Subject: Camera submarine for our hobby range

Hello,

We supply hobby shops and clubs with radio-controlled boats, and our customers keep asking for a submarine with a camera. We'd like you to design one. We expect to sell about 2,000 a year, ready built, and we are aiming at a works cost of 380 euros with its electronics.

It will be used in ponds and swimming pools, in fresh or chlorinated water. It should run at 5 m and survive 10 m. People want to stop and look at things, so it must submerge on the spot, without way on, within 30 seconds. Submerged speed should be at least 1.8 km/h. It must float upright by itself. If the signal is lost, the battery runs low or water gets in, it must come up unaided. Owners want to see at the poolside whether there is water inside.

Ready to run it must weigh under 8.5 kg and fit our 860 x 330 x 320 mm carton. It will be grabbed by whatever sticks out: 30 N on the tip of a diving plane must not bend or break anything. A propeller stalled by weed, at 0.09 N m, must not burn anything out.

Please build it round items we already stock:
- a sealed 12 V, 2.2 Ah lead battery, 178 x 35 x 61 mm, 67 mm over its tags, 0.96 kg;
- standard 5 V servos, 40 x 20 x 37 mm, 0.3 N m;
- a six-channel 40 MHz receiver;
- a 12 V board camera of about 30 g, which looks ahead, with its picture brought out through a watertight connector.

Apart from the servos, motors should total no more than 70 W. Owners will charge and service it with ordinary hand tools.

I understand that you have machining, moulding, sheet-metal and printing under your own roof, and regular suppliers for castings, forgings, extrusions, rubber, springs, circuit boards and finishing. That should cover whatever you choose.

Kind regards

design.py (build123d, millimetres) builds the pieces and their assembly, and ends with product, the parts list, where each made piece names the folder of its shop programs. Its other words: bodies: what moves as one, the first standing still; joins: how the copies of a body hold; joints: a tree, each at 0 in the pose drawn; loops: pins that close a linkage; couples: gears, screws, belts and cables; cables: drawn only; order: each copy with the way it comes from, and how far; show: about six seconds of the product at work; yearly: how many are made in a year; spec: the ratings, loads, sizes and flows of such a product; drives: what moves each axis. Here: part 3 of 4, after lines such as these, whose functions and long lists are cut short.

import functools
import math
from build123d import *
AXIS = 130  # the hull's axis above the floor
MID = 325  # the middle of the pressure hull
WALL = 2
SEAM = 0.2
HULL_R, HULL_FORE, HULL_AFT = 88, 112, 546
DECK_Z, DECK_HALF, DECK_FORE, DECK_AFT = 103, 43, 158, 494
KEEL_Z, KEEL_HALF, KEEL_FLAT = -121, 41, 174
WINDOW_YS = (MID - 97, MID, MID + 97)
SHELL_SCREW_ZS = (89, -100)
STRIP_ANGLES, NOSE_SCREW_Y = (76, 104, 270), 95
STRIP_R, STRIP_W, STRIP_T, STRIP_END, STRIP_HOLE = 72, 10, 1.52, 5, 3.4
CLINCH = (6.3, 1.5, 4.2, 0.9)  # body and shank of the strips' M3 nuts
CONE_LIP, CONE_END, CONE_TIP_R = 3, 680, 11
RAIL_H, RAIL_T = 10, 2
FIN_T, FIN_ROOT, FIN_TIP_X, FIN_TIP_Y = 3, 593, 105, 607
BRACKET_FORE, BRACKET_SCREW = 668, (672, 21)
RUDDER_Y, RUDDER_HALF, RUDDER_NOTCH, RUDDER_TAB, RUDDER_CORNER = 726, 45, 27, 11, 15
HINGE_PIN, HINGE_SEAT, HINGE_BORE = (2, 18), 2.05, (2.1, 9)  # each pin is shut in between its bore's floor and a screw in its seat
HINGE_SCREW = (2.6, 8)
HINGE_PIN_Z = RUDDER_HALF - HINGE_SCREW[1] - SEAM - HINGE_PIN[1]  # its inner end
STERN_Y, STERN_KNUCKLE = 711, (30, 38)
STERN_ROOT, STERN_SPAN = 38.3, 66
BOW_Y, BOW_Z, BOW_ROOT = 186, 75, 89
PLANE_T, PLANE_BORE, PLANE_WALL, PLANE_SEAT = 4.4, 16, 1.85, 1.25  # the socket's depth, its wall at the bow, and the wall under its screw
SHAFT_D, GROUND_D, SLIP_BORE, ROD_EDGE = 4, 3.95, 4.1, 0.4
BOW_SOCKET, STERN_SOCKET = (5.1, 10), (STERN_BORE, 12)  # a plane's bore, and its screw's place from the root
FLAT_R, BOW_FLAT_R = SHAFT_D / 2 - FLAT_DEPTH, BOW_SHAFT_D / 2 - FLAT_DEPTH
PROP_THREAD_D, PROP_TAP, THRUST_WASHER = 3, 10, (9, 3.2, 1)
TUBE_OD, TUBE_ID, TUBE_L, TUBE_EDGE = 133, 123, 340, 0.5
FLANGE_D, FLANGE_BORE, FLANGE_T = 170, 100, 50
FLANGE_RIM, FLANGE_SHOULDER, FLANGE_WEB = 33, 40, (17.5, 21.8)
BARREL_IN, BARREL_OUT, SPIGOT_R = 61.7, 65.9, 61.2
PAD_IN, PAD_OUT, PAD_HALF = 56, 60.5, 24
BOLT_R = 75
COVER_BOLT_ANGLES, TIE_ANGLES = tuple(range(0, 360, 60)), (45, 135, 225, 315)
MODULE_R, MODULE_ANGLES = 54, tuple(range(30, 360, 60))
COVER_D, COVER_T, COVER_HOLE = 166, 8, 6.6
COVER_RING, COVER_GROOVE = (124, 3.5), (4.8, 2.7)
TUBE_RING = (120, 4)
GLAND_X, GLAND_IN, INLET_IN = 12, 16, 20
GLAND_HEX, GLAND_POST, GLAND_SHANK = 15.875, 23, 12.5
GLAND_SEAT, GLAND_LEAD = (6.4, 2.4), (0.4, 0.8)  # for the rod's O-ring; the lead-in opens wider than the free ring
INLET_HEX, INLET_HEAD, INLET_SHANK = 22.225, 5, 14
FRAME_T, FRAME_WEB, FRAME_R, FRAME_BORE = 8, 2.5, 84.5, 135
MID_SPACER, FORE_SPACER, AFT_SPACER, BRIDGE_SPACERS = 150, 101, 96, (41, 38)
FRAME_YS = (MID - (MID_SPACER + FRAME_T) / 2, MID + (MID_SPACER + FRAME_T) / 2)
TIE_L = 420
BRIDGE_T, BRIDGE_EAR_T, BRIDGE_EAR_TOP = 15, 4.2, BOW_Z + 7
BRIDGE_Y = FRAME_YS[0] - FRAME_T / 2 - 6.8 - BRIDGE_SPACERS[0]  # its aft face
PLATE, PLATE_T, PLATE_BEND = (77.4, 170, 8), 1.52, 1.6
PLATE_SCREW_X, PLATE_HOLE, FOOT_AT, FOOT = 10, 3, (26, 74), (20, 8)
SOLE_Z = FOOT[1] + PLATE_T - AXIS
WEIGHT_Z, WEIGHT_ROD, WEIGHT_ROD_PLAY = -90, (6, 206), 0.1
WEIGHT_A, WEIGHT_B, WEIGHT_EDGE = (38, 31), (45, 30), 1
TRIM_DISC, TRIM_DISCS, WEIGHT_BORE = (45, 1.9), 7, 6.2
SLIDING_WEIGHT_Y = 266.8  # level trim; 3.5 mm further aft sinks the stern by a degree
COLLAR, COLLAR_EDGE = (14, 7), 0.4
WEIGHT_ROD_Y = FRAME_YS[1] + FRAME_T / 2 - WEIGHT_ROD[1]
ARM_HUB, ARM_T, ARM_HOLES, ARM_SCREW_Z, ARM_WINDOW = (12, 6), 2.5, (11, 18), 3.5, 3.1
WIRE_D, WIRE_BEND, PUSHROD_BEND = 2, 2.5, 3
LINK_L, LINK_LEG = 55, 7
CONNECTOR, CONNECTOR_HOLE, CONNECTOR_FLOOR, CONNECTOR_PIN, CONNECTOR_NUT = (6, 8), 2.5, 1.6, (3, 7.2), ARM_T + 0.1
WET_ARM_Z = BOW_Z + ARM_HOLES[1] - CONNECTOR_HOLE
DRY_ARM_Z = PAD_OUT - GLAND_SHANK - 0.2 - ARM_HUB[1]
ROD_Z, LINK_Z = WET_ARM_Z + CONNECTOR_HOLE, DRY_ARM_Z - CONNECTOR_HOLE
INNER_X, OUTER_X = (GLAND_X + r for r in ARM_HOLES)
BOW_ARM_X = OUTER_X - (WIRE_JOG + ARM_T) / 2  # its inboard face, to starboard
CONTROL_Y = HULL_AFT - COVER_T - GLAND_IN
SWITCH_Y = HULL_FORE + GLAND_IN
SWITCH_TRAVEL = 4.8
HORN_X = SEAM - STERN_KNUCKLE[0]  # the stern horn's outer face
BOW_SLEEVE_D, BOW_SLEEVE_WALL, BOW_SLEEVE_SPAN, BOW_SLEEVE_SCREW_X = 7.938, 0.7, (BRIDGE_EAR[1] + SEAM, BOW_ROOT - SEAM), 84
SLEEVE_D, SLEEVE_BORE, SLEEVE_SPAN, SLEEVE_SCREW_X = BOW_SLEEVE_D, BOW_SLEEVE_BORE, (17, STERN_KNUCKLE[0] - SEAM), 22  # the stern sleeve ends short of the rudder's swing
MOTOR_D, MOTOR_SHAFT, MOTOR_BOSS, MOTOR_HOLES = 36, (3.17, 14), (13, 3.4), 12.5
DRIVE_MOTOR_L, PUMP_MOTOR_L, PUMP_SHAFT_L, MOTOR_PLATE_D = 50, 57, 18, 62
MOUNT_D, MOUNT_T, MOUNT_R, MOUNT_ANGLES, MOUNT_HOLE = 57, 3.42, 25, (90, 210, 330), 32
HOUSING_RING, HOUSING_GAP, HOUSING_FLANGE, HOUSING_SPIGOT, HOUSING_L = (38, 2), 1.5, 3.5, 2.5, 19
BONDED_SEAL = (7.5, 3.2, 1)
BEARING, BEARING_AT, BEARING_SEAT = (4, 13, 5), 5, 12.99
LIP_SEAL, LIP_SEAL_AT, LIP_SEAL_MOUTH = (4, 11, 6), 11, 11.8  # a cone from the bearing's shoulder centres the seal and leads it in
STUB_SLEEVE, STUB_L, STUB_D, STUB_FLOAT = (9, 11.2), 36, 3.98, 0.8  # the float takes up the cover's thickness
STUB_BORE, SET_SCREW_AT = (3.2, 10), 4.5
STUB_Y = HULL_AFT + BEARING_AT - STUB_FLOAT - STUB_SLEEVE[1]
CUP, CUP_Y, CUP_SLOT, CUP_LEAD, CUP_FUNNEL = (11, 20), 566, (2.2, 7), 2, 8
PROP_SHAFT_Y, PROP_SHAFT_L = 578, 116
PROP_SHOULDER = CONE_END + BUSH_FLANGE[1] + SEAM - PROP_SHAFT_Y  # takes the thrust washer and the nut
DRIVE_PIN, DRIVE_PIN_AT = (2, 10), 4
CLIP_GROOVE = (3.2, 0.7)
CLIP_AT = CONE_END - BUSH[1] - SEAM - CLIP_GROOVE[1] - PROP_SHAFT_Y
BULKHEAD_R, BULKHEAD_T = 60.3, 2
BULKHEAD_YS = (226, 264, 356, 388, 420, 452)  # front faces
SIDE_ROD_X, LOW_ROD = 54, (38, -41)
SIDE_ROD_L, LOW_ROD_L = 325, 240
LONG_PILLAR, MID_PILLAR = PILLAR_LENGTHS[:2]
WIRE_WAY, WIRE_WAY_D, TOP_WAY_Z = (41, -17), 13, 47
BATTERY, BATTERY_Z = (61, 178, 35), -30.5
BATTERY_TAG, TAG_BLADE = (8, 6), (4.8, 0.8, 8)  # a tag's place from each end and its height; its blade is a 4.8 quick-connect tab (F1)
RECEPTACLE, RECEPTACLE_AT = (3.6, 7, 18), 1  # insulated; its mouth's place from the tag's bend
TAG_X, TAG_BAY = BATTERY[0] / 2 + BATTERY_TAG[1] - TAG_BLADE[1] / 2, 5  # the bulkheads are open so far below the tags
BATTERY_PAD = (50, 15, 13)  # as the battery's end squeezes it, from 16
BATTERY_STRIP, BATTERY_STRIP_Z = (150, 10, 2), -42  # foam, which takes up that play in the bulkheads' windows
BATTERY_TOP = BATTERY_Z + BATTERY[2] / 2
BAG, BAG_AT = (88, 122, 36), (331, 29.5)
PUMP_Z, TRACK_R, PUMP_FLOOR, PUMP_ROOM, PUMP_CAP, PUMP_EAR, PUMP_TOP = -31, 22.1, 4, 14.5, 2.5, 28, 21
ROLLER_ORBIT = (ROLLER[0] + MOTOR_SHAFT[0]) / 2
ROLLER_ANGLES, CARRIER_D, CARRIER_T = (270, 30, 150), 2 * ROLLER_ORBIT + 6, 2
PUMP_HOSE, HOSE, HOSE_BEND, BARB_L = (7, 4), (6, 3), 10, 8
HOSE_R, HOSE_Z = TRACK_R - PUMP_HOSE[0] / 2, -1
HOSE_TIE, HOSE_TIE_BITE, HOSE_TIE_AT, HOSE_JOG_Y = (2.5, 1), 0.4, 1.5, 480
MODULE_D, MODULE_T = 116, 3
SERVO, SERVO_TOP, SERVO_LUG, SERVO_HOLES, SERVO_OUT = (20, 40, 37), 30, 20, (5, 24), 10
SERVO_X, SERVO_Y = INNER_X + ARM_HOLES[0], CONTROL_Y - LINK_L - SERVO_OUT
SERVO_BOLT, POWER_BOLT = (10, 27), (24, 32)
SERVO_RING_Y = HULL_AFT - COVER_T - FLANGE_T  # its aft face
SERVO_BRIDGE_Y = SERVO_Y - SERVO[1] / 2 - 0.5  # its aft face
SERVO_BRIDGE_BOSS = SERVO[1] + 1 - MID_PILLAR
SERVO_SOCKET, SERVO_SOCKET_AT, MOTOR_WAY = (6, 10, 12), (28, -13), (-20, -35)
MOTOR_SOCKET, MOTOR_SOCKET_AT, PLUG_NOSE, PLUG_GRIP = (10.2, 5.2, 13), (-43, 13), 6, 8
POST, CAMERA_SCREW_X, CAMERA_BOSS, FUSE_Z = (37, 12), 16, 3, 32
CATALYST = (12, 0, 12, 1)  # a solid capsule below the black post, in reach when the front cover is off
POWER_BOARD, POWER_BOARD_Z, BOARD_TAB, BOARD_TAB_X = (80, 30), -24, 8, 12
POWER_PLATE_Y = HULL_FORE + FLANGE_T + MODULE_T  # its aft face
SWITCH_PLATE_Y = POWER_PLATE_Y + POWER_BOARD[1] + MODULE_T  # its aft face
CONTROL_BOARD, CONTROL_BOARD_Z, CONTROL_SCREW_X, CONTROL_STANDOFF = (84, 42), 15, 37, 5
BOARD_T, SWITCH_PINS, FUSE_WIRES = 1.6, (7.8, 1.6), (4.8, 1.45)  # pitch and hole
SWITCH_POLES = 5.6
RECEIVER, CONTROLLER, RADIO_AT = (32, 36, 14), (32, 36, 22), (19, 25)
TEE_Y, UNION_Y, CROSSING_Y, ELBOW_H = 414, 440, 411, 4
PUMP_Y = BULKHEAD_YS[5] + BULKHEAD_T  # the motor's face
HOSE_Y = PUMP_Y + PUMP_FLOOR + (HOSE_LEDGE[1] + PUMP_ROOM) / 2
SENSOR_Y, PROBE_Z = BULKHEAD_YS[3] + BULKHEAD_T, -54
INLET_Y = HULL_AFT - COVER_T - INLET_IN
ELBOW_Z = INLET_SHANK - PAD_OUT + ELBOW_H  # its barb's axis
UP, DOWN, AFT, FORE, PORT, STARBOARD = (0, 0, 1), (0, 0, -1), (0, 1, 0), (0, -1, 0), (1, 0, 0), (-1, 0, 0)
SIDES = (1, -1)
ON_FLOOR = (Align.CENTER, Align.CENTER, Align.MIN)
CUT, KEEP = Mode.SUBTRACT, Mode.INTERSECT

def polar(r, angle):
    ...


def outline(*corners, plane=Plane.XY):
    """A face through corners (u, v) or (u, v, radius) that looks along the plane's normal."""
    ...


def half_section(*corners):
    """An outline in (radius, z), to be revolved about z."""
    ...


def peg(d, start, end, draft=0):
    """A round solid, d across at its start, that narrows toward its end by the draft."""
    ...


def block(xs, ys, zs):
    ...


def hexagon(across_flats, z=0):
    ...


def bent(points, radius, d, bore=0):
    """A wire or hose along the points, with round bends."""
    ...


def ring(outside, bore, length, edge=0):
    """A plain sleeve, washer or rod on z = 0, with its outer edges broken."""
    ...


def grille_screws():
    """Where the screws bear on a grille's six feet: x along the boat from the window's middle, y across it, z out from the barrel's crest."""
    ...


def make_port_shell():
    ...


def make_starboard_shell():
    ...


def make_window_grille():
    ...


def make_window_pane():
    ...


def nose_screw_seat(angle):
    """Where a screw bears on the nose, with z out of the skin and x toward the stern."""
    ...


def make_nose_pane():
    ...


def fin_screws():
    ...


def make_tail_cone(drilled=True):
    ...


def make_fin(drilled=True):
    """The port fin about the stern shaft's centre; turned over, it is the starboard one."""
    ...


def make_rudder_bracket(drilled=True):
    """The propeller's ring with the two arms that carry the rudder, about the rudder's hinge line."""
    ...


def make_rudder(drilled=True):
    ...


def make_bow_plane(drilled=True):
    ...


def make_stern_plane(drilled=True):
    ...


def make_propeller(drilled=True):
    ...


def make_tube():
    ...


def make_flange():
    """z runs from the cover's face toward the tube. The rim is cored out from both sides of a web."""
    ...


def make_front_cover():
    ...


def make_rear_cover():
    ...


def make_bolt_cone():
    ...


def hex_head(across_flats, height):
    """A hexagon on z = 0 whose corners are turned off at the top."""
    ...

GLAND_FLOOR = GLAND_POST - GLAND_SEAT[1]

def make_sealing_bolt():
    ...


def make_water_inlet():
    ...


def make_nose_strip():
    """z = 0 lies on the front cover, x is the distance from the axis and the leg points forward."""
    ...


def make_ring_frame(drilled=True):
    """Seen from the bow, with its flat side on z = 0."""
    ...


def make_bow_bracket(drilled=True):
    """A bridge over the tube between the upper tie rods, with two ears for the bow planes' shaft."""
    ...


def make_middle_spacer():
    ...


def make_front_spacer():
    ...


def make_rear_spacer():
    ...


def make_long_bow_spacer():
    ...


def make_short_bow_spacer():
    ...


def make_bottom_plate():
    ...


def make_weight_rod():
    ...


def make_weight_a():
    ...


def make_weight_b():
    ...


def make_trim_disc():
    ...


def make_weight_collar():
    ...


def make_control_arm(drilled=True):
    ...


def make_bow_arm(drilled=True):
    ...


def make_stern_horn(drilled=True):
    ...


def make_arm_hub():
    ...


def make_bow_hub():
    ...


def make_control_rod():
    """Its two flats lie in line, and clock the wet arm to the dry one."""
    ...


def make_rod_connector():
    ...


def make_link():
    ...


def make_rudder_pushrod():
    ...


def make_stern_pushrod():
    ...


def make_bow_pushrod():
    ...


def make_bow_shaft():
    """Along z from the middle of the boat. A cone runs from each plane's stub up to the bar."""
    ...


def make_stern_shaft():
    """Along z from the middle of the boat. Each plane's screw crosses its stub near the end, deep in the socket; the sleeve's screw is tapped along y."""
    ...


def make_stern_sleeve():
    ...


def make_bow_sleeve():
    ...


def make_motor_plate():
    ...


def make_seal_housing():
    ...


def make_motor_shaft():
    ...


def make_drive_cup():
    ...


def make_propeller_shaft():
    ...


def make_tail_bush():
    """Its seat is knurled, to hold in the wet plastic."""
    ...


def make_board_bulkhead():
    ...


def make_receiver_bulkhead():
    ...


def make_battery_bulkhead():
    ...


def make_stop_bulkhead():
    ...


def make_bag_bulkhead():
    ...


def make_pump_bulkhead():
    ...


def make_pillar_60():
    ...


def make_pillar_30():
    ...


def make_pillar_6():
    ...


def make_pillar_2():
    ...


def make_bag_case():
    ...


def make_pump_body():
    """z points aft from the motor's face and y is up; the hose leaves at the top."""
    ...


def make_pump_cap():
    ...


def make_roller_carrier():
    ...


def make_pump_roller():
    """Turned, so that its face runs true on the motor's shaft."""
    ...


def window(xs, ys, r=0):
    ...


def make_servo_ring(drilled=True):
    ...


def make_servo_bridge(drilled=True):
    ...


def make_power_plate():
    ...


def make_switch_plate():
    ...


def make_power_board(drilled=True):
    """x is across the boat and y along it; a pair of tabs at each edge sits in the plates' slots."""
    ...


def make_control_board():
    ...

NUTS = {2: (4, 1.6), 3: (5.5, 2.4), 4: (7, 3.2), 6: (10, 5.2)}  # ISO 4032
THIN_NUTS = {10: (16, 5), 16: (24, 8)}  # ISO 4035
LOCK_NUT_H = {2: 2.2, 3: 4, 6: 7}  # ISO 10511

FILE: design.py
WASHERS = {3: (7, 3.2, 0.5), 4: (9, 4.3, 0.8), 6: (12, 6.4, 1.6), 10: (20, 10.5, 2)}  # ISO 7089
CAP_HEADS = {2: (3.8, 1.5), 3: (5.5, 2.5), 4: (7, 3)}  # ISO 4762
PAN_HEADS = {1.7: (3.2, 1.4), 2: (4, 1.6), 2.2: (4.2, 1.8), 2.6: (4.9, 2.1), 2.9: (5.5, 2.4), 3: (5.6, 2.4), 4: (8, 3.1)}  # ISO 7045 and tapping screws


def nut(d, sizes=NUTS, lock=False):
    across_flats, height = sizes[d]
    with BuildPart() as part:
        add(hex_head(across_flats, height))
        if lock:
            Cylinder(across_flats / 2 - 0.15, LOCK_NUT_H[d], align=ON_FLOOR)
        Cylinder(d / 2, 4 * height, mode=CUT)
    return part.part


def make_clinch_nut():
    body, high, shank, deep = CLINCH
    with BuildPart() as part:
        revolve(half_section((1.5, -deep), (shank / 2, -deep), (shank / 2, 0), (body / 2, 0), (body / 2, high), (1.5, high)), Axis.Z)
    return part.part


def washer(d):
    return ring(*WASHERS[d])


def pan_screw(d, length, pointed=False):
    head, high = PAN_HEADS[d]
    tip = ((0.1 * d, -length), (d / 2, 0.8 * d - length)) if pointed else ((0.38 * d, -length), (d / 2, 0.12 * d - length))
    with BuildPart() as screw:
        revolve(half_section((0, -length), *tip, (d / 2, 0), (head / 2, 0), (head / 2, high, high * 0.6), (0, high)), Axis.Z)
        with BuildSketch(Plane.XY.offset(high)):
            Rectangle(head * 0.5, d * 0.18)
            Rectangle(d * 0.18, head * 0.5)
        extrude(amount=-high * 0.6, mode=CUT)
    return screw.part


def set_screw(d, length):
    with BuildPart() as screw:
        revolve(half_section((0, -length), (0.38 * d, -length), (d / 2, 0.12 * d - length), (d / 2, 0), (0, 0)), Axis.Z)
        extrude(hexagon(d / 2), -0.39 * length, mode=CUT)
    return screw.part


def cap_screw(d, length):
    head, key = CAP_HEADS[d]
    with BuildPart() as screw:
        add([peg(d, (0, 0, -length), (0, 0, 0)), peg(head, (0, 0, 0), (0, 0, d))])
        extrude(hexagon(key, d), -0.55 * d, mode=CUT)
    return screw.part


def make_cover_bolt():
    with BuildPart() as bolt:
        add([hex_head(10, 4), peg(6, (0, 0, -40), (0, 0, 0))])
    return bolt.part


def threaded_rod(d, length):
    with BuildPart() as rod:
        add(peg(d, (0, 0, -length), (0, 0, 0)))
    return rod.part


def o_ring(bore, cord):
    with BuildPart() as part:
        Torus((bore + cord) / 2, cord / 2)
    return part.part


def make_foot():
    with BuildPart() as foot:
        revolve(half_section((0, -FOOT[1]), (FOOT[0] * 0.42, -FOOT[1]), (FOOT[0] / 2, 0), (0, 0)), Axis.Z)
    return foot.part


def make_e_clip():
    with BuildPart() as clip:
        add(ring(7, CLIP_GROOVE[0], 0.6))
        extrude(outline((0, 0), (4, -3), (4, 3)), 0.6, mode=CUT)
    return clip.part


# ---- Bought units, to their catalogue sizes
def can_motor(length):
    """The face on z = 0, with two M3 holes 25 apart; the tags stand at the other end."""
    with BuildPart() as motor:
        revolve(half_section((0, -length - 4), (5, -length - 4), (5, -length), (MOTOR_D / 2, -length, 1), (MOTOR_D / 2, 0, 1.5), (MOTOR_BOSS[0] / 2, 0), (MOTOR_BOSS[0] / 2, MOTOR_BOSS[1]), (0, MOTOR_BOSS[1])), Axis.Z)
        add([block((s * 13 - 0.4, s * 13 + 0.4), (-2, 2), (-length - 4, -length)) for s in SIDES])
        add([peg(MOTOR_SHAFT[0] + 0.05, (0, 0, -length - 1), (0, 0, 5)), peg(MOTOR_D - 11.9, (0, 0, -length + 7.9), (0, 0, -7.9))], mode=CUT)
        add([peg(3, (s * MOTOR_HOLES, 0, -6), (s * MOTOR_HOLES, 0, 0)) for s in SIDES], mode=CUT)
    return motor.part


def motor_rotor(length, shaft=MOTOR_SHAFT[1]):
    with BuildPart() as rotor:
        add([peg(MOTOR_SHAFT[0], (0, 0, -length), (0, 0, shaft)), peg(MOTOR_D - 12.5, (0, 0, -length + 8), (0, 0, -8))])
    return rotor.part


def make_servo():
    """A standard servo; the origin is the middle of its top."""
    wide, long, high = SERVO
    lug = SERVO_LUG - SERVO_TOP
    with BuildPart() as servo:
        extrude(window((-wide / 2, wide / 2), (-long / 2, long / 2), 1.5), -high)
        extrude(Pos(Z=lug) * window((-wide / 2 + 1, wide / 2 - 1), (-long / 2 - 7, long / 2 + 7), 1), 2.5)
        with Locations((0, 0, lug)), GridLocations(2 * SERVO_HOLES[0], 2 * SERVO_HOLES[1], 2, 2):
            Cylinder(2.8, 5, align=ON_FLOOR)
            Cylinder(1.6, 5, align=ON_FLOOR, mode=CUT)
        add(peg(12, (0, SERVO_OUT, 0), (0, SERVO_OUT, 1.5)))
        add([peg(6, (0, SERVO_OUT, -8), (0, SERVO_OUT, 2)), peg(10.2, (0, SERVO_OUT, -6.1), (0, SERVO_OUT, -2.9))], mode=CUT)
    return servo.part


def make_servo_output():
    """The output shaft with the horn that comes on it."""
    with BuildPart() as output:
        add([peg(5.9, (0, 0, -7.9), (0, 0, 2)), peg(10, (0, 0, -6), (0, 0, -3)), peg(9, (0, 0, 1.8), (0, 0, 6))])
        extrude(outline((0, -3.5), (ARM_HOLES[0] + 3, -2.6, 2.4), (ARM_HOLES[0] + 3, 2.6, 2.4), (0, 3.5), plane=Plane.XY.offset(3.5)), 2.5)
        add(peg(WIRE_D + 0.05, (ARM_HOLES[0], 0, 0), (ARM_HOLES[0], 0, 7)), mode=CUT)
    return output.part


def make_switch():
    """A two-pole slide switch that hangs under z = 0; the origin is over its knob, in the on position."""
    with BuildPart() as switch:
        add(block((-5.5, 5.5), (-10 - SWITCH_TRAVEL / 2, 10 - SWITCH_TRAVEL / 2), (-8, 0)))
        add([peg(1.3, (u * SWITCH_POLES / 2, y, 0), (u * SWITCH_POLES / 2, y, 3)) for u in SIDES for y in ((s * SWITCH_PINS[0] - SWITCH_TRAVEL) / 2 for s in SIDES)])
        add([block((-4.1, 4.1), (-5 - SWITCH_TRAVEL, 5), (-7.1, -2.9)), block((-3.1, 3.1), (-3.2 - SWITCH_TRAVEL, 3.2), (-8, -7))], mode=CUT)
    return switch.part


def make_switch_knob():
    with BuildPart() as knob:
        add([block((-4, 4), (-5, 5), (-7, -3)), block((-3, 3), (-3, 3), (-12.5, -7))])
        add(peg(WIRE_D + 0.1, (0, 0, -12.5), (0, 0, -7.5)), mode=CUT)
    return knob.part


def brick(x, y, z, corner=1.5):
    with BuildPart() as part:
        extrude(window((-x / 2, x / 2), (-y / 2, y / 2), corner), z)
    return part.part


def make_battery():
    """It lies on its side: its narrow top, with a tag at each end, looks to port. Each tag is bent toward the middle."""
    (wide, long, high), (inset, rise), (blade, thick, reach) = BATTERY, BATTERY_TAG, TAG_BLADE
    zs, top = ((high - blade) / 2, (high + blade) / 2), wide / 2 + rise
    with BuildPart() as battery:
        add(brick(wide, long, high))
        for s in SIDES:
            bend = s * (long / 2 - inset)
            add([block((wide / 2, top), (bend, bend + s * thick), zs), block((top - thick, top), (bend, bend - s * reach), zs)])
    return battery.part


def make_battery_receptacle():
    """Its mouth is on z = 0, and its lead is crimped into the other end."""
    blade, thick, reach = TAG_BLADE
    with BuildPart() as receptacle:
        add(brick(*RECEPTACLE, 1))
        Box(thick - 0.02, blade + 0.2, reach, align=ON_FLOOR, mode=CUT)
    return receptacle.part


def make_speed_controller():
    wide, high, deep = CONTROLLER
    with BuildPart() as controller:
        add(brick(wide, high, deep - 7))
        with Locations((0, 0, deep - 7)), GridLocations(4, 0, 7, 1):
            Box(1.5, high - 8, 7, align=ON_FLOOR)
    return controller.part


def make_camera():
    with BuildPart() as camera:
        add([brick(24, 24, 14, 2), brick(2 * CAMERA_SCREW_X + 7, 8, 2, 3), peg(14, (0, 0, 14), (0, 0, 26))])
        add([peg(10, (0, 0, 25), (0, 0, 26)), *(peg(3.2, (s * CAMERA_SCREW_X, 0, 0), (s * CAMERA_SCREW_X, 0, 2)) for s in SIDES)], mode=CUT)
    return camera.part


def make_charging_post():
    with BuildPart() as post:
        revolve(half_section((0, -10), (2, -10), (2, 0), (5.5, 0), (5.5, 4), (3, 4), (3, 6), (4.5, 6), (4.2, 18), (2, 18), (2, 8), (0, 8)), Axis.Z)
    return post.part

def make_fuse_holder():
    with BuildPart() as holder:
        add([block((-10, 10), (-5, 5), (-16, 0)), brick(24, 13, 2, 1), block((-8, 8), (-2, 2), (2, 9))])
        add([block((s * 10, s * 10.5), (-3, 3), (-MODULE_T - 2, -MODULE_T)) for s in SIDES])
    return holder.part


def keyed(size, wall):
    """A plug's section, less a wall, with the two corners cut off that key it."""
    x, y = size[0] / 2 - wall, size[1] / 2 - wall
    return outline((-x, -y), (x - 1, -y), (x, 1 - y), (x, y - 1), (x - 1, y), (-x, y))


def socket(size):
    """Its tail is on z = 0, and its mouth looks along z."""
    with BuildPart() as part:
        add(brick(*size, 0.3))
        extrude(Pos(Z=size[2]) * keyed(size, 0.8), -PLUG_NOSE, mode=CUT)
    return part.part


def plug(size):
    """Drawn where it sits in its socket."""
    with BuildPart() as part:
        extrude(Pos(Z=size[2]) * keyed(size, 0.79), 0.2 - PLUG_NOSE)
        add(Pos(Z=size[2]) * brick(size[0] - 0.4, size[1] - 0.4, PLUG_GRIP, 0.8))
    return part.part


def make_servo_socket():
    """It snaps into a plate, whose front face lies 2 from its tail."""
    wide, high, _ = SERVO_SOCKET
    with BuildPart() as part:
        add(socket(SERVO_SOCKET))
        add([Pos(Z=2 + MODULE_T) * brick(wide + 2, high + 2, 0.8, 0.5), *(block((-1.5, 1.5), (s * high / 2, s * (high / 2 + 0.5)), (0.5, 2)) for s in SIDES)])
    return part.part


def make_video_socket():
    with BuildPart() as socket:
        add([hex_head(INLET_HEX, 4), peg(16, (0, 0, -INLET_SHANK), (0, 0, 0)), peg(12, (0, 0, 4), (0, 0, 12))])
    return socket.part


def make_video_cap():
    with BuildPart() as cap:
        add(hex_head(17, 13))
        add(peg(12, (0, 0, 0), (0, 0, 9)), mode=CUT)
    return cap.part


def barb(hose, root, way, length=BARB_L):
    """A solid tail from root along way, which stretches the hose's bore by 1.2."""
    r = hose[1] / 2
    side = half_section((0, 0), (r + 0.2, 0), (r + 0.2, length - 3), (r + 0.6, length - 3), (r + 0.1, length), (0, length))
    return Plane(root, z_dir=way) * Solid.revolve(side, 360, Axis.Z)


def barbed(*tails, body=3, length=BARB_L):
    """A hose fitting: a small body with a barb for each (hose, way) of tails."""
    with BuildPart() as fitting:
        Box(2 * body, 2 * body, 2 * body)
        add([barb(hose, Vector(way) * body, way, length) for hose, way in tails])
        Box(3.2, 3.2, 3.2, mode=CUT)
        add([peg(2.6, Vector(way) * 1.5, Vector(way) * (body + length)) for _, way in tails], mode=CUT)
    return fitting.part


def hose_tie(hose):
    """A cable tie on z = 0, drawn tight into its hose, with its head toward +x."""
    (width, thick), r = HOSE_TIE, (hose[0] - HOSE_TIE_BITE) / 2
    with BuildPart() as tie:
        add([ring(2 * (r + thick), 2 * r, width), block((r + thick / 2, r + 4), (-2, 2), (-0.6, width + 0.6))])
    return tie.part


def make_elbow():
    """Its M6 stud points along +z from the shoulder."""
    with BuildPart() as elbow:
        add(Pos(Z=-ELBOW_H) * barbed((HOSE, AFT), body=ELBOW_H, length=10))
        add(peg(6, (0, 0, 0), (0, 0, 6)))
        add(peg(3, (0, 0, -ELBOW_H), (0, 0, 6)), mode=CUT)
    return elbow.part


def make_pressure_sensor():
    with BuildPart() as sensor:
        add([brick(16, 16, 6), barb(HOSE, (0, 0, 6), UP, 6)])
        add(peg(1.5, (0, 0, 4), (0, 0, 12)), mode=CUT)
    return sensor.part


def make_leak_probe():
    with BuildPart() as probe:
        add([brick(12, 5, 4, 1), *(peg(1.2, (s * 3, 0, 2), (s * 3, -5.5, 2)) for s in SIDES)])
    return probe.part


def make_ballast_bag():
    """Drawn full; y is along the boat, and the spout is at its aft end."""
    wide, long, high = BAG
    with BuildPart() as bag:
        for film, mode in ((0, Mode.ADD), (0.4, CUT)):
            with BuildPart(mode=mode) as form:
                with BuildSketch(Plane.XZ):
                    SlotOverall(wide - 2 * film, high - 2 * film)
                extrude(amount=long / 2 - film, both=True)
                fillet([e for f in form.faces().filter_by(Plane.XZ) for e in f.edges()], 14 - film)
        add(barb(HOSE, (-HOSE_R, long / 2 - 0.4, 0), AFT, 11.4))
        add(peg(2.6, (-HOSE_R, long / 2 - 1, 0), (-HOSE_R, long / 2 + 11, 0)), mode=CUT)
    return bag.part


def make_pump_hose():
    heel = PUMP_Z - HOSE_R
    corners = [(-HOSE_R, TEE_Y + 3.2, HOSE_Z), (-HOSE_R, HOSE_Y, HOSE_Z), (-HOSE_R, HOSE_Y, heel), (HOSE_R, HOSE_Y, heel), (HOSE_R, HOSE_Y, HOSE_Z), (HOSE_R, UNION_Y + 3.2, HOSE_Z)]
    return bent(corners, [HOSE_BEND, HOSE_R - 0.01, HOSE_R - 0.01, HOSE_BEND], *PUMP_HOSE)


def make_inlet_hose():
    x, z = WIRE_WAY
    corners = [(HOSE_R, UNION_Y - 3.2, HOSE_Z), (HOSE_R, CROSSING_Y, HOSE_Z), (x, CROSSING_Y, z), (x, HOSE_JOG_Y, z), (0, HOSE_JOG_Y, ELBOW_Z), (0, INLET_Y - ELBOW_H - 0.5, ELBOW_Z)]
    return bent(corners, HOSE_BEND, *HOSE)


def make_bag_hose():
    return bent([(-HOSE_R, TEE_Y, HOSE_Z + 4), (-HOSE_R, TEE_Y, BAG_AT[1]), (-HOSE_R, BAG_AT[0] + BAG[1] / 2 + 1, BAG_AT[1])], HOSE_BEND, *HOSE)


def make_sensor_hose():
    return ring(*HOSE, TEE_Y - 3.2 - SENSOR_Y - 6.2)


# ---- Where things stand
def at(x=0, y=0, z=0, up=UP, across=None):
    """A place in the boat: the piece's z points along up, and its x along across."""
    return Location(Plane((x, y, z + AXIS), across or (UP if up[0] else PORT), up))


def lift(z):
    return Pos(0, 0, z)


def sideways(r, z, way=(0, 1, 0)):
    """The top of a set screw that stands r off a hub's axis, at the height z."""
    return Location(Plane(Vector(way) * r + Vector(0, 0, z), z_dir=way))


REAR_FACE = HULL_AFT - COVER_T
FLANGES = [at(0, HULL_FORE, 0, AFT), at(0, REAR_FACE, 0, FORE)]
COVER_BOLTS = [flange * Rot(0, 0, a) * Pos(BOLT_R, 0, 0) for flange in FLANGES for a in COVER_BOLT_ANGLES]
TIE_ENDS = [flange * Pos(*polar(BOLT_R, a), FLANGE_WEB[0]) for flange in FLANGES for a in TIE_ANGLES]
TIES = [polar(BOLT_R, a) for a in TIE_ANGLES]  # the first two are the upper ones
FRAME_FORE, FRAME_AFT = FRAME_YS[0] - FRAME_T / 2, FRAME_YS[1] + FRAME_T / 2
WASHER_T, NUT_T = WASHERS[6][2], NUTS[6][1]
FRAME_SEATS = [*(at(x, FRAME_FORE, z, FORE) for x, z in TIES), *(at(x, FRAME_AFT, z, AFT) for x, z in TIES), *(at(x, BRIDGE_Y - BRIDGE_T, z, FORE) for x, z in TIES[:2])]

# The four glands: camera switch, main switch, rudder, planes. z points out of the hull and x outboard.
GLANDS = [at(s * GLAND_X, y, way[2] * PAD_OUT, way, (s, 0, 0)) for y, way in ((SWITCH_Y, DOWN), (CONTROL_Y, UP)) for s in SIDES]
DRY_ARMS = [gland * lift(DRY_ARM_Z - PAD_OUT) for gland in GLANDS]
WET_ARMS = [gland * lift(WET_ARM_Z - PAD_OUT) * Rot(180, 0, 0) for gland in GLANDS]
CONNECTORS = [*(place * Pos(ARM_HOLES[0], 0, 0) * Rot(180, 0, 0) for place in DRY_ARMS), *(at(x, CONTROL_Y, WET_ARM_Z) for x in (INNER_X, -INNER_X, -OUTER_X))]
INLET, SOCKET = at(0, INLET_Y, -PAD_OUT, DOWN), at(0, HULL_FORE + INLET_IN, PAD_OUT)
PAD_T = PAD_OUT - PAD_IN
BOW_ARM, STERN_HORN = at(-BOW_ARM_X, BOW_Y, BOW_Z, STARBOARD), at(HORN_X, STERN_Y, 0, PORT, DOWN)
# The hubs of the control rods are turned so that their set screws look at the nearer cover.
HUBS = [*(place * Rot(0, 0, 180 * (k % 2)) for k, place in enumerate(DRY_ARMS)), *(place * Rot(0, 0, 180 * (1 - k % 2)) for k, place in enumerate(WET_ARMS)), STERN_HORN, BOW_ARM]

WEIGHT_B_YS, WEIGHT_A_Y = (FRAME_FORE - WEIGHT_B[1], SLIDING_WEIGHT_Y), SLIDING_WEIGHT_Y + WEIGHT_B[1]
*TRIM_YS, TRIM_END = (WEIGHT_A_Y + WEIGHT_A[1] + k * TRIM_DISC[1] for k in range(TRIM_DISCS + 1))
# The collars' screws look down, at the keel's opening.
COLLARS = [at(0, y, WEIGHT_Z, AFT, DOWN) for y in (WEIGHT_B_YS[0] - COLLAR[1], FRAME_FORE + FRAME_T, SLIDING_WEIGHT_Y - COLLAR[1], TRIM_END)]

BULKHEADS = [at(0, y + BULKHEAD_T, 0, FORE) for y in BULKHEAD_YS]
B1, B2, B3, B4, B5, B6 = (y + BULKHEAD_T for y in BULKHEAD_YS)  # their aft faces
SIDE_RODS, LOW_RODS = [(s * SIDE_ROD_X, 0) for s in SIDES], [(s * LOW_ROD[0], LOW_ROD[1]) for s in SIDES]
CHASSIS_FORE, CHASSIS_AFT = BULKHEAD_YS[0] - LONG_PILLAR, B6 + MID_PILLAR
PUMP = at(0, PUMP_Y, PUMP_Z, AFT, STARBOARD)
MOTOR_Y, HOUSING_BACK = REAR_FACE - MOUNT_T, HULL_AFT + HOUSING_GAP + HOUSING_FLANGE
MOUNT_SCREWS = [polar(MOUNT_R, a) for a in MOUNT_ANGLES]
BATTERY_FORE = SWITCH_PLATE_Y  # the pad on the stop bulkhead presses it against the switch plate
BATTERY_Y, TAG_YS = BATTERY_FORE + BATTERY[1] / 2, (BATTERY_FORE + BATTERY_TAG[0], BATTERY_FORE + BATTERY[1] - BATTERY_TAG[0])
RECEPTACLES = [at(TAG_X, y, BATTERY_Z, way) * lift(RECEPTACLE_AT) for y, way in zip(TAG_YS, (AFT, FORE))]
POWER_BOARD_Y, POWER_FACE = POWER_PLATE_Y + POWER_BOARD[1] / 2, POWER_PLATE_Y - MODULE_T
CONTROL_BOARD_Y = BULKHEAD_YS[0] - CONTROL_STANDOFF
SWITCHES = [at(s * INNER_X, SWITCH_Y + LINK_L, POWER_BOARD_Z) for s in SIDES]
PROP_Y = PROP_SHAFT_Y + PROP_SHOULDER + THRUST_WASHER[2] + NUTS[3][1]
SERVO_SOCKETS = [at(s * SERVO_SOCKET_AT[0], SERVO_RING_Y - MODULE_T - 2, SERVO_SOCKET_AT[1], AFT) for s in SIDES]
MOTOR_SOCKET_Y = REAR_FACE - MOTOR_SOCKET[1] / 2
MOTOR_PLUG = at(MOTOR_SOCKET_AT[0], MOTOR_SOCKET_Y, MOTOR_SOCKET_AT[1], DOWN)
# A tie lies behind the crest of each barb: on the pump's hose at the tee and the union, then on the sensor's, the bag's and the inlet's.
PUMP_TIES = [at(s * HOSE_R, y + 3, HOSE_Z, AFT, STARBOARD) * lift(HOSE_TIE_AT) for s, y in ((-1, TEE_Y), (1, UNION_Y))]
HOSE_TIES = [place * lift(HOSE_TIE_AT) for place in (
    at(-HOSE_R, SENSOR_Y + 5.2, HOSE_Z, AFT), at(-HOSE_R, TEE_Y - 3, HOSE_Z, FORE), at(-HOSE_R, BAG_AT[0] + BAG[1] / 2 + 2, BAG_AT[1], AFT),
    at(-HOSE_R, TEE_Y, HOSE_Z + 3, UP, STARBOARD), at(HOSE_R, UNION_Y - 3, HOSE_Z, FORE, STARBOARD), at(0, INLET_Y - ELBOW_H - 1, ELBOW_Z, FORE, UP))]
RAIL_FACE = FIN_T / 2 + RAIL_T + 0.1
NOSE = at(up=AFT, across=STARBOARD)
STRIPS = [at(0, HULL_FORE - COVER_T, 0, FORE) * Rot(0, 0, a) for a in STRIP_ANGLES]
STRIP_NUTS = [NOSE * nose_screw_seat(180 - a) * lift(-WALL - 0.1 - STRIP_T) * Rot(180, 0, 0) for a in STRIP_ANGLES]
WINDOWS = [at(s * HULL_R, y, 0, (s, 0, 0), AFT) for s in SIDES for y in WINDOW_YS]
BOW_PLANES, STERN_PLANES = ([at(s * x, y, z, (0, 0, s), (s, 0, 0)) for s in SIDES] for x, y, z in ((BOW_ROOT, BOW_Y, BOW_Z), (STERN_ROOT, STERN_Y, 0)))
PLANE_SCREWS = [at(s * (x + screw), y, z - bore / 2 - PLANE_SEAT, DOWN) for x, y, z, (bore, screw) in ((BOW_ROOT, BOW_Y, BOW_Z, BOW_SOCKET), (STERN_ROOT, STERN_Y, 0, STERN_SOCKET)) for s in SIDES]

if __name__ == "__main__":
    flange, cover_bolt, bolt_cone, sealing_bolt, control_rod = make_flange(), make_cover_bolt(), make_bolt_cone(), make_sealing_bolt(), make_control_rod()
    control_arm, arm_hub, connector, link, ring_frame = make_control_arm(), make_arm_hub(), make_rod_connector(), make_link(), make_ring_frame()
    grille, window_pane, nose_pane, nose_strip = make_window_grille(), make_window_pane(), make_nose_pane(), make_nose_strip()
    fin, bow_plane, stern_plane, servo, servo_output = make_fin(), make_bow_plane(), make_stern_plane(), make_servo(), make_servo_output()
    nut_4, nut_6, lock_nut_2, lock_nut_3, lock_nut_6 = nut(4), nut(6), nut(2, lock=True), nut(3, lock=True), nut(6, lock=True)
    nut_10, nut_16 = nut(10, THIN_NUTS), nut(16, THIN_NUTS)
    washer_3, washer_4, washer_6, washer_10 = washer(3), washer(4), washer(6), washer(10)
    m2x6, m2x10, m3x6, m3x8, m3x10, m3x12, m3x25, m3x30, m4x40 = (pan_screw(*size) for size in ((2, 6), (2, 10), (3, 6), (3, 8), (3, 10), (3, 12), (3, 25), (3, 30), (4, 40)))
    grille_screw, lug_screw, shell_screw, short_screw, long_screw = (pan_screw(*size, pointed=True) for size in ((1.7, 6), (2.2, 13), (2.6, 8), (2.9, 8), (2.9, 13)))
    set_3x3, set_3x4, set_3x5, set_4x5 = set_screw(3, 3), set_screw(3, 4), set_screw(3, 5), set_screw(4, 5)
    pillar_60, pillar_30, pillar_6, pillar_2 = make_pillar_60(), make_pillar_30(), make_pillar_6(), make_pillar_2()
    assembly = Compound(children=[
        # Pressure hull
        at(0, MID - TUBE_L / 2, 0, AFT) * make_tube(),  # Tube-1
        *[place * flange for place in FLANGES],  # Flange
        *[place * lift(FLANGE_SHOULDER + 1.5) * o_ring(2 * SPIGOT_R, TUBE_RING[1]) for place in FLANGES],  # Tube ring
        *[place * lift(-COVER_GROOVE[1] / 2) * o_ring(*COVER_RING) for place in FLANGES],  # Cover ring
        FLANGES[0] * lift(-COVER_T) * make_front_cover(),  # Front cover-1
        FLANGES[1] * lift(-COVER_T) * make_rear_cover(),  # Rear cover-1
        *[place * lift(FLANGE_WEB[1]) * cover_bolt for place in COVER_BOLTS],  # Cover bolt
        *[place * bolt_cone for place in COVER_BOLTS],  # Bolt cone
        *[place * lift(-COVER_T - WASHER_T) * washer_6 for place in COVER_BOLTS],  # Cover washer
        *[place * lift(-COVER_T - WASHER_T) * Rot(180, 0, 0) * nut_6 for place in COVER_BOLTS],  # Cover nut
        *[place * sealing_bolt for place in GLANDS],  # Sealing bolt
        *[place * lift(-0.575) * o_ring(10, 1.5) for place in GLANDS],  # Gland ring
        *[place * lift(-PAD_T - 2.1) * washer_10 for place in GLANDS],  # Gland washer
        *[place * lift(-PAD_T - 2.1) * Rot(180, 0, 0) * nut_10 for place in GLANDS],  # Gland nut
        *[place * lift((GLAND_FLOOR + GLAND_POST - GLAND_LEAD[1]) / 2) * o_ring(SHAFT_D, 1.5) for place in GLANDS],  # Rod ring
        *[place * lift(GLAND_POST) * washer_4 for place in GLANDS],  # Rod washer
        INLET * make_water_inlet(),  # Water inlet-1
        SOCKET * make_video_socket(),  # Video socket-1
        SOCKET * lift(4) * make_video_cap(),  # Video cap-1
        *[place * lift(-0.75) * o_ring(16, 2) for place in (SOCKET, INLET)],  # Fitting ring
        *[place * lift(-PAD_T - 0.18) * Rot(180, 0, 0) * nut_16 for place in (SOCKET, INLET)],  # Fitting nut
        # Outer frame
        *[at(0, y + FRAME_T / 2, 0, FORE) * ring_frame for y in FRAME_YS],  # Ring frame
        *[at(x, MID - TIE_L / 2, z, FORE) * threaded_rod(6, TIE_L) for x, z in TIES],  # Tie rod
        *[place * lift(-WASHER_T) * washer_6 for place in TIE_ENDS],  # Tie washer
        *[place * lift(-WASHER_T) * Rot(180, 0, 0) * lock_nut_6 for place in TIE_ENDS],  # Tie nut
        *[place * washer_6 for place in FRAME_SEATS],  # Frame washer
        *[place * lift(WASHER_T) * nut_6 for place in FRAME_SEATS],  # Frame nut
        *[place * lift(WASHER_T + NUT_T) * nut_6 for place in FRAME_SEATS[4:8]],  # Counter nut
        *[at(x, MID - MID_SPACER / 2, z, AFT) * make_middle_spacer() for x, z in TIES],  # Middle spacer
        *[place * lift(WASHER_T + NUT_T) * make_long_bow_spacer() for place in FRAME_SEATS[:2]],  # Long bow spacer
        *[place * lift(WASHER_T + NUT_T) * make_front_spacer() for place in FRAME_SEATS[2:4]],  # Front spacer
        *[place * lift(WASHER_T + 2 * NUT_T) * make_rear_spacer() for place in FRAME_SEATS[4:8]],  # Rear spacer
        *[place * lift(WASHER_T + NUT_T) * make_short_bow_spacer() for place in FRAME_SEATS[8:]],  # Short bow spacer
        at(0, BRIDGE_Y, 0, FORE) * make_bow_bracket(),  # Bow bracket-1
        at(0, MID, SOLE_Z - PLATE_T) * make_bottom_plate(),  # Bottom plate-1
        *[at(s * PLATE_SCREW_X, y, SOLE_Z - PLATE_T, DOWN) * shell_screw for y in FRAME_YS for s in SIDES],  # Plate screw
        *[at(s * FOOT_AT[0], MID + t * FOOT_AT[1], SOLE_Z - PLATE_T) * make_foot() for t in SIDES for s in SIDES],  # Foot
        at(0, WEIGHT_ROD_Y, WEIGHT_Z, AFT) * make_weight_rod(),  # Weight rod-1
        at(0, WEIGHT_A_Y, WEIGHT_Z, AFT) * make_weight_a(),  # Weight A-1
        *[at(0, y, WEIGHT_Z, AFT) * make_weight_b() for y in WEIGHT_B_YS],  # Weight B
        *[at(0, y, WEIGHT_Z, AFT, UP) * make_trim_disc() for y in TRIM_YS],  # Trim disc
        *[place * make_weight_collar() for place in COLLARS],  # Weight collar
        *[place * sideways((WEIGHT_ROD[0] - WEIGHT_ROD_PLAY) / 2 + 5, COLLAR[1] / 2, PORT) * set_4x5 for place in COLLARS],  # Collar screw
        # Chassis
        BULKHEADS[0] * make_board_bulkhead(),  # Board bulkhead-1
        BULKHEADS[1] * make_receiver_bulkhead(),  # Receiver bulkhead-1
        BULKHEADS[2] * make_battery_bulkhead(),  # Battery bulkhead-1
        BULKHEADS[3] * make_stop_bulkhead(),  # Stop bulkhead-1
        BULKHEADS[4] * make_bag_bulkhead(),  # Bag bulkhead-1
        BULKHEADS[5] * make_pump_bulkhead(),  # Pump bulkhead-1
        *[at(x, MID - SIDE_ROD_L / 2, z, FORE) * threaded_rod(4, SIDE_ROD_L) for x, z in SIDE_RODS],  # Side rod
        *[at(x, B1 - 8, z, FORE) * threaded_rod(4, LOW_ROD_L) for x, z in LOW_RODS],  # Low rod
        *[at(x, y, z, AFT) * pillar_60 for y, rods in ((CHASSIS_FORE, SIDE_RODS), (B2, SIDE_RODS + LOW_RODS), (B4, LOW_RODS)) for x, z in rods],  # Pillar 60
        *[at(x, y, z, AFT) * pillar_30 for y in (B1, B2 + LONG_PILLAR, B3) for x, z in SIDE_RODS + LOW_RODS],  # Pillar 30
        *[at(x, y, z, AFT) * pillar_30 for y in (B4, B5, B6) for x, z in SIDE_RODS],  # Pillar 30
        *[at(x, B1 + MID_PILLAR, z, AFT) * pillar_6 for x, z in SIDE_RODS + LOW_RODS],  # Pillar 6
        *[at(x, B4 + LONG_PILLAR, z, AFT) * pillar_2 for x, z in LOW_RODS],  # Pillar 2
        *[at(x, y, z, way) * nut_4 for way, ys in ((FORE, (CHASSIS_FORE, BULKHEAD_YS[0])), (AFT, (CHASSIS_AFT, B6))) for y, rods in zip(ys, (SIDE_RODS, LOW_RODS)) for x, z in rods],  # Chassis nut
        at(0, BATTERY_Y, BATTERY_Z - BATTERY[2] / 2) * make_battery(),  # Battery-1
        *[place * make_battery_receptacle() for place in RECEPTACLES],  # Battery receptacle
        *[at(s * BATTERY[0] / 2, BATTERY_Y, BATTERY_STRIP_Z, (s, 0, 0), AFT) * brick(*BATTERY_STRIP) for s in SIDES],  # Battery strip
        at(0, BATTERY_Y, BATTERY_TOP, UP, AFT) * brick(*BATTERY_STRIP),  # Battery strip-3
        at(0, BULKHEAD_YS[3], BATTERY_TOP - 9.5, FORE) * brick(*BATTERY_PAD),  # Battery pad-1
        at(0, CONTROL_BOARD_Y, CONTROL_BOARD_Z, FORE) * make_control_board(),  # Control board-1
        *[at(s * CONTROL_SCREW_X, CONTROL_BOARD_Y - BOARD_T, CONTROL_BOARD_Z, FORE) * short_screw for s in SIDES],  # Board screw
        at(-RADIO_AT[0], BULKHEAD_YS[1], RADIO_AT[1], FORE) * brick(*RECEIVER),  # Receiver-1
        at(RADIO_AT[0], BULKHEAD_YS[1], RADIO_AT[1], FORE) * make_speed_controller(),  # Speed controller-1
        at(-HOSE_R, SENSOR_Y, HOSE_Z, AFT) * make_pressure_sensor(),  # Pressure sensor-1
        at(0, SENSOR_Y, PROBE_Z, AFT, STARBOARD) * make_leak_probe(),  # Leak probe-1
        at(0, BULKHEAD_YS[0], PROBE_Z, FORE) * make_leak_probe(),  # Leak probe-2
        # Ballast system
        at(0, BULKHEAD_YS[4] - SEAM / 2, 0, FORE) * make_bag_case(),  # Bag case-1
        at(0, *BAG_AT) * make_ballast_bag(),  # Ballast bag-1
        PUMP * make_pump_body(),  # Pump body-1
        PUMP * lift(PUMP_FLOOR + PUMP_ROOM) * make_pump_cap(),  # Pump cap-1
        PUMP * Rot(0, 0, 90) * can_motor(PUMP_MOTOR_L),  # Pump motor-1
        PUMP * motor_rotor(PUMP_MOTOR_L, PUMP_SHAFT_L),  # Pump motor rotor-1
        *[PUMP * Pos(0, s * MOTOR_HOLES, PUMP_FLOOR - 2.5) * m3x6 for s in SIDES],  # Motor screw
        PUMP * lift(PUMP_FLOOR + 0.1) * make_roller_carrier(),  # Roller carrier-1
        *[PUMP * Pos(*polar(ROLLER_ORBIT, a), PUMP_FLOOR + CARRIER_T + 0.3) * make_pump_roller() for a in ROLLER_ANGLES],  # Pump roller
        *[PUMP * Pos(s * PUMP_EAR, 0, PUMP_FLOOR + PUMP_ROOM + PUMP_CAP) * m3x30 for s in SIDES],  # Pump screw
        *[at(s * PUMP_EAR, BULKHEAD_YS[5], PUMP_Z, FORE) * lock_nut_3 for s in SIDES],  # Pump nut
        at() * make_pump_hose(),  # Pump hose-1
        at() * make_inlet_hose(),  # Inlet hose-1
        at() * make_bag_hose(),  # Bag hose-1
        at(-HOSE_R, SENSOR_Y + 6.2, HOSE_Z, AFT) * make_sensor_hose(),  # Sensor hose-1
        at(-HOSE_R, TEE_Y, HOSE_Z) * barbed((PUMP_HOSE, AFT), (HOSE, FORE), (HOSE, UP)),  # Hose tee-1
        at(HOSE_R, UNION_Y, HOSE_Z) * barbed((PUMP_HOSE, AFT), (HOSE, FORE)),  # Hose union-1
        INLET * lift(-INLET_SHANK) * make_elbow(),  # Hose elbow-1
        *[place * hose_tie(PUMP_HOSE) for place in PUMP_TIES],  # Pump hose tie
        *[place * hose_tie(HOSE) for place in HOSE_TIES],  # Hose tie
        # Power module
        at(0, POWER_PLATE_Y, 0, FORE) * make_power_plate(),  # Power plate-1
        at(0, SWITCH_PLATE_Y, 0, FORE) * make_switch_plate(),  # Switch plate-1
        at(0, POWER_BOARD_Y, POWER_BOARD_Z) * make_power_board(),  # Power board-1
        *[at(s * POWER_BOLT[0], POWER_PLATE_Y, POWER_BOLT[1], AFT) * pillar_30 for s in SIDES],  # Pillar 30
        *[at(s * POWER_BOLT[0], POWER_FACE, POWER_BOLT[1], FORE) * m4x40 for s in SIDES],  # Power bolt
        *[at(s * POWER_BOLT[0], SWITCH_PLATE_Y, POWER_BOLT[1], AFT) * nut_4 for s in SIDES],  # Module nut
        *[place * make_switch() for place in SWITCHES],  # Switch
        *[place * make_switch_knob() for place in SWITCHES],  # Switch knob
        at(POST[0], POWER_FACE, POST[1], FORE) * make_charging_post(),  # Red post-1
        at(-POST[0], POWER_FACE, POST[1], FORE) * make_charging_post(),  # Black post-1
        at(-POST[0], POWER_FACE, -POST[1], FORE) * ring(*CATALYST),  # Hydrogen catalyst-1
        *[at(s * POST[0], POWER_PLATE_Y, POST[1], AFT) * nut_4 for s in SIDES],  # Post nut
        at(0, POWER_FACE, FUSE_Z, FORE) * make_fuse_holder(),  # Fuse holder-1
        at(0, POWER_FACE - CAMERA_BOSS, 0, FORE) * make_camera(),  # Camera-1
        *[at(s * CAMERA_SCREW_X, POWER_FACE - CAMERA_BOSS - 2, 0, FORE) * short_screw for s in SIDES],  # Camera screw
        *[place * Pos(*polar(MODULE_R, a), FLANGE_T + MODULE_T) * long_screw for place in FLANGES for a in MODULE_ANGLES],  # Module screw
        # Servo module
        at(0, SERVO_RING_Y, 0, FORE) * make_servo_ring(),  # Servo ring-1
        at(0, SERVO_BRIDGE_Y, 0, FORE) * make_servo_bridge(),  # Servo bridge-1
        *[at(s * SERVO_BOLT[0], SERVO_BRIDGE_Y + SERVO_BRIDGE_BOSS, SERVO_BOLT[1], AFT) * pillar_30 for s in SIDES],  # Pillar 30
        *[at(s * SERVO_BOLT[0], SERVO_RING_Y, SERVO_BOLT[1], AFT) * cap_screw(4, 60) for s in SIDES],  # Servo bolt
        *[at(s * SERVO_BOLT[0], SERVO_BRIDGE_Y - MODULE_T, SERVO_BOLT[1], FORE) * nut_4 for s in SIDES],  # Module nut
        *[at(s * SERVO_X, SERVO_Y, SERVO_TOP) * servo for s in SIDES],  # Servo
        *[at(s * SERVO_X, SERVO_Y + SERVO_OUT, SERVO_TOP, UP, (-s, 0, 0)) * servo_output for s in SIDES],  # Servo output
        *[at(s * SERVO_X + t * SERVO_HOLES[0], SERVO_Y + u * SERVO_HOLES[1], SERVO_LUG + 5) * long_screw for s in SIDES for t in SIDES for u in SIDES],  # Servo screw
        *[place * make_servo_socket() for place in SERVO_SOCKETS],  # Servo socket
        *[place * plug(SERVO_SOCKET) for place in SERVO_SOCKETS],  # Servo plug
        # Linkages
        *[place * control_rod for place in HUBS[:4]],  # Control rod
        *[place * control_arm for place in DRY_ARMS + WET_ARMS],  # Control arm
        BOW_ARM * make_bow_arm(),  # Bow arm-1
        STERN_HORN * make_stern_horn(),  # Stern horn-1
        *[place * arm_hub for place in HUBS[:-2]],  # Arm hub
        BOW_ARM * make_bow_hub(),  # Bow hub-1
        STERN_HORN * make_bow_hub(),  # Bow hub-2
        *[place * sideways(FLAT_R + 5, ARM_SCREW_Z) * set_3x5 for place in HUBS[:-2]],  # Arm screw
        STERN_HORN * sideways(BOW_FLAT_R + 5, ARM_SCREW_Z) * set_3x5,  # Arm screw-9
        BOW_ARM * sideways(BOW_FLAT_R + 5, ARM_SCREW_Z) * set_3x5,  # Arm screw-10
        *[place * connector for place in CONNECTORS],  # Rod connector

        *[place * lift(-CONNECTOR_NUT) * Rot(180, 0, 0) * lock_nut_3 for place in CONNECTORS],  # Connector nut
        *[place * lift(CONNECTOR_HOLE + WIRE_D / 2 + 4) * set_3x4 for place in CONNECTORS[:4]],  # Connector screw
        *[place * lift(CONNECTOR_HOLE + WIRE_D / 2 + 5) * cap_screw(3, 5) for place in CONNECTORS[4:]],  # Pushrod screw
        *[at(s * INNER_X, y, way[2] * LINK_Z, way) * link for y, way in ((SWITCH_Y, DOWN), (CONTROL_Y, UP)) for s in SIDES],  # Link
        at(INNER_X, CONTROL_Y, ROD_Z) * make_rudder_pushrod(),  # Rudder pushrod-1
        at(-INNER_X, CONTROL_Y, ROD_Z) * make_stern_pushrod(),  # Stern pushrod-1
        at(-OUTER_X, CONTROL_Y, ROD_Z) * make_bow_pushrod(),  # Bow pushrod-1
        at(0, BOW_Y, BOW_Z, STARBOARD) * make_bow_shaft(),  # Bow shaft-1
        *[at(0, BOW_Y, BOW_Z, (s, 0, 0), AFT) * make_bow_sleeve() for s in SIDES],  # Bow sleeve
        at(0, STERN_Y, 0, STARBOARD) * make_stern_shaft(),  # Stern shaft-1
        at(0, STERN_Y, 0, PORT) * make_stern_sleeve(),  # Stern sleeve-1
        at(SLEEVE_SCREW_X, STERN_Y + SLEEVE_D / 2, 0, AFT) * cap_screw(2, 6),  # Sleeve screw-1
        *[at(s * BOW_SLEEVE_SCREW_X, BOW_Y, BOW_Z + BOW_SLEEVE_D / 2) * cap_screw(2, 6) for s in SIDES],  # Sleeve screw
        *[place * bow_plane for place in BOW_PLANES],  # Bow plane
        *[place * stern_plane for place in STERN_PLANES],  # Stern plane
        *[place * m2x6 for place in PLANE_SCREWS],  # Plane screw
        # Propeller line
        at(0, MOTOR_Y, 0, AFT) * can_motor(DRIVE_MOTOR_L),  # Drive motor-1
        at(0, MOTOR_Y, 0, AFT) * motor_rotor(DRIVE_MOTOR_L),  # Drive motor rotor-1
        at(0, MOTOR_Y, 0, AFT) * make_motor_plate(),  # Motor plate-1
        *[at(s * MOTOR_HOLES, REAR_FACE, 0, AFT) * m3x8 for s in SIDES],  # Drive motor screw
        at(0, HULL_AFT, 0, AFT) * make_seal_housing(),  # Seal housing-1
        at(0, HULL_AFT + HOUSING_GAP / 2, 0, AFT) * o_ring(*HOUSING_RING),  # Housing ring-1
        *[at(x, HULL_AFT + HOUSING_GAP / 2, z, AFT) * o_ring(3, 2) for x, z in MOUNT_SCREWS],  # Screw ring
        *[at(x, HOUSING_BACK, z, AFT) * ring(*BONDED_SEAL) for x, z in MOUNT_SCREWS],  # Sealing washer
        *[at(x, HOUSING_BACK + BONDED_SEAL[2], z, AFT) * m3x25 for x, z in MOUNT_SCREWS],  # Mount screw
        *[at(x, MOTOR_Y, z, FORE) * washer_3 for x, z in MOUNT_SCREWS],  # Mount washer
        *[at(x, MOTOR_Y - WASHERS[3][2], z, FORE) * lock_nut_3 for x, z in MOUNT_SCREWS],  # Mount nut
        MOTOR_PLUG * socket(MOTOR_SOCKET),  # Motor socket-1
        MOTOR_PLUG * plug(MOTOR_SOCKET),  # Motor plug-1
        at(0, HULL_AFT + BEARING_AT, 0, AFT) * ring(BEARING[1], 7.4, BEARING[2]),  # Bearing outer ring-1
        at(0, HULL_AFT + BEARING_AT, 0, AFT) * ring(6.9, BEARING[0], BEARING[2]),  # Bearing inner ring-1
        at(0, HULL_AFT + LIP_SEAL_AT, 0, AFT) * ring(LIP_SEAL[1], LIP_SEAL[0] - 0.3, LIP_SEAL[2]),  # Shaft seal-1
        at(0, STUB_Y, 0, AFT) * make_motor_shaft(),  # Motor shaft-1
        at(0, STUB_Y + SET_SCREW_AT, MOTOR_SHAFT[0] / 2 + 3) * set_3x3,  # Shaft screw-1
        at(0, CUP_Y, 0, AFT) * make_drive_cup(),  # Drive cup-1
        at(0, CUP_Y + SET_SCREW_AT, STUB_D / 2 + 3) * set_3x3,  # Shaft screw-2
        at(0, PROP_SHAFT_Y, 0, AFT) * make_propeller_shaft(),  # Propeller shaft-1
        at(-DRIVE_PIN[1] / 2, PROP_SHAFT_Y + DRIVE_PIN_AT, 0, PORT) * ring(DRIVE_PIN[0], 0, DRIVE_PIN[1], 0.2),  # Drive pin-1
        at(0, PROP_SHAFT_Y + CLIP_AT + 0.05, 0, AFT) * make_e_clip(),  # Shaft clip-1
        at(0, CONE_END, 0, AFT) * make_tail_bush(),  # Tail bush-1
        at(0, PROP_SHAFT_Y + PROP_SHOULDER, 0, AFT) * ring(*THRUST_WASHER),  # Thrust washer-1
        at(0, PROP_Y - NUTS[3][1], 0, AFT) * nut(3),  # Propeller nut-1
        at(0, PROP_Y, 0, AFT) * make_propeller(),  # Propeller-1
        # Tail
        at(0, HULL_AFT, 0, AFT) * make_tail_cone(),  # Tail cone-1
        *[at(x, HULL_AFT + 3, z, AFT) * m3x10 for x, z in TIES],  # Cone screw
        *[at(0, STERN_Y, 0, (0, 0, s), (s, 0, 0)) * fin for s in SIDES],  # Fin
        *[at(s * x, y, RAIL_FACE) * washer_3 for s in SIDES for x, y in fin_screws()],  # Fin washer
        *[at(s * x, y, RAIL_FACE + WASHERS[3][2]) * m3x12 for s in SIDES for x, y in fin_screws()],  # Fin screw
        *[at(s * x, y, -RAIL_FACE, DOWN) * lock_nut_3 for s in SIDES for x, y in fin_screws()],  # Fin nut
        at(0, RUDDER_Y) * make_rudder_bracket(),  # Rudder bracket-1
        *[at(RAIL_FACE, BRACKET_SCREW[0], s * BRACKET_SCREW[1], PORT) * m2x10 for s in SIDES],  # Bracket screw
        *[at(-RAIL_FACE, BRACKET_SCREW[0], s * BRACKET_SCREW[1], STARBOARD) * lock_nut_2 for s in SIDES],  # Bracket nut
        at(0, RUDDER_Y) * make_rudder(),  # Rudder-1
        *[at(0, RUDDER_Y, s * HINGE_PIN_Z, (0, 0, s)) * ring(HINGE_PIN[0], 0, HINGE_PIN[1], 0.2) for s in SIDES],  # Hinge pin
        *[at(0, RUDDER_Y, s * RUDDER_HALF, (0, 0, s)) * pan_screw(*HINGE_SCREW, pointed=True) for s in SIDES],  # Hinge screw
        # Shells, canopy and nose
        at() * make_port_shell(),  # Port shell-1
        at() * make_starboard_shell(),  # Starboard shell-1
        *[place * grille for place in WINDOWS],  # Window grille
        *[place * window_pane for place in WINDOWS],  # Window pane
        *[place * Pos(seat) * grille_screw for place in WINDOWS for seat in grille_screws()],  # Grille screw
        *[at(s * half, y, z, (s, 0, 0)) * shell_screw for s in SIDES for y in FRAME_YS for half, z in zip((DECK_HALF, KEEL_HALF), SHELL_SCREW_ZS)],  # Shell screw
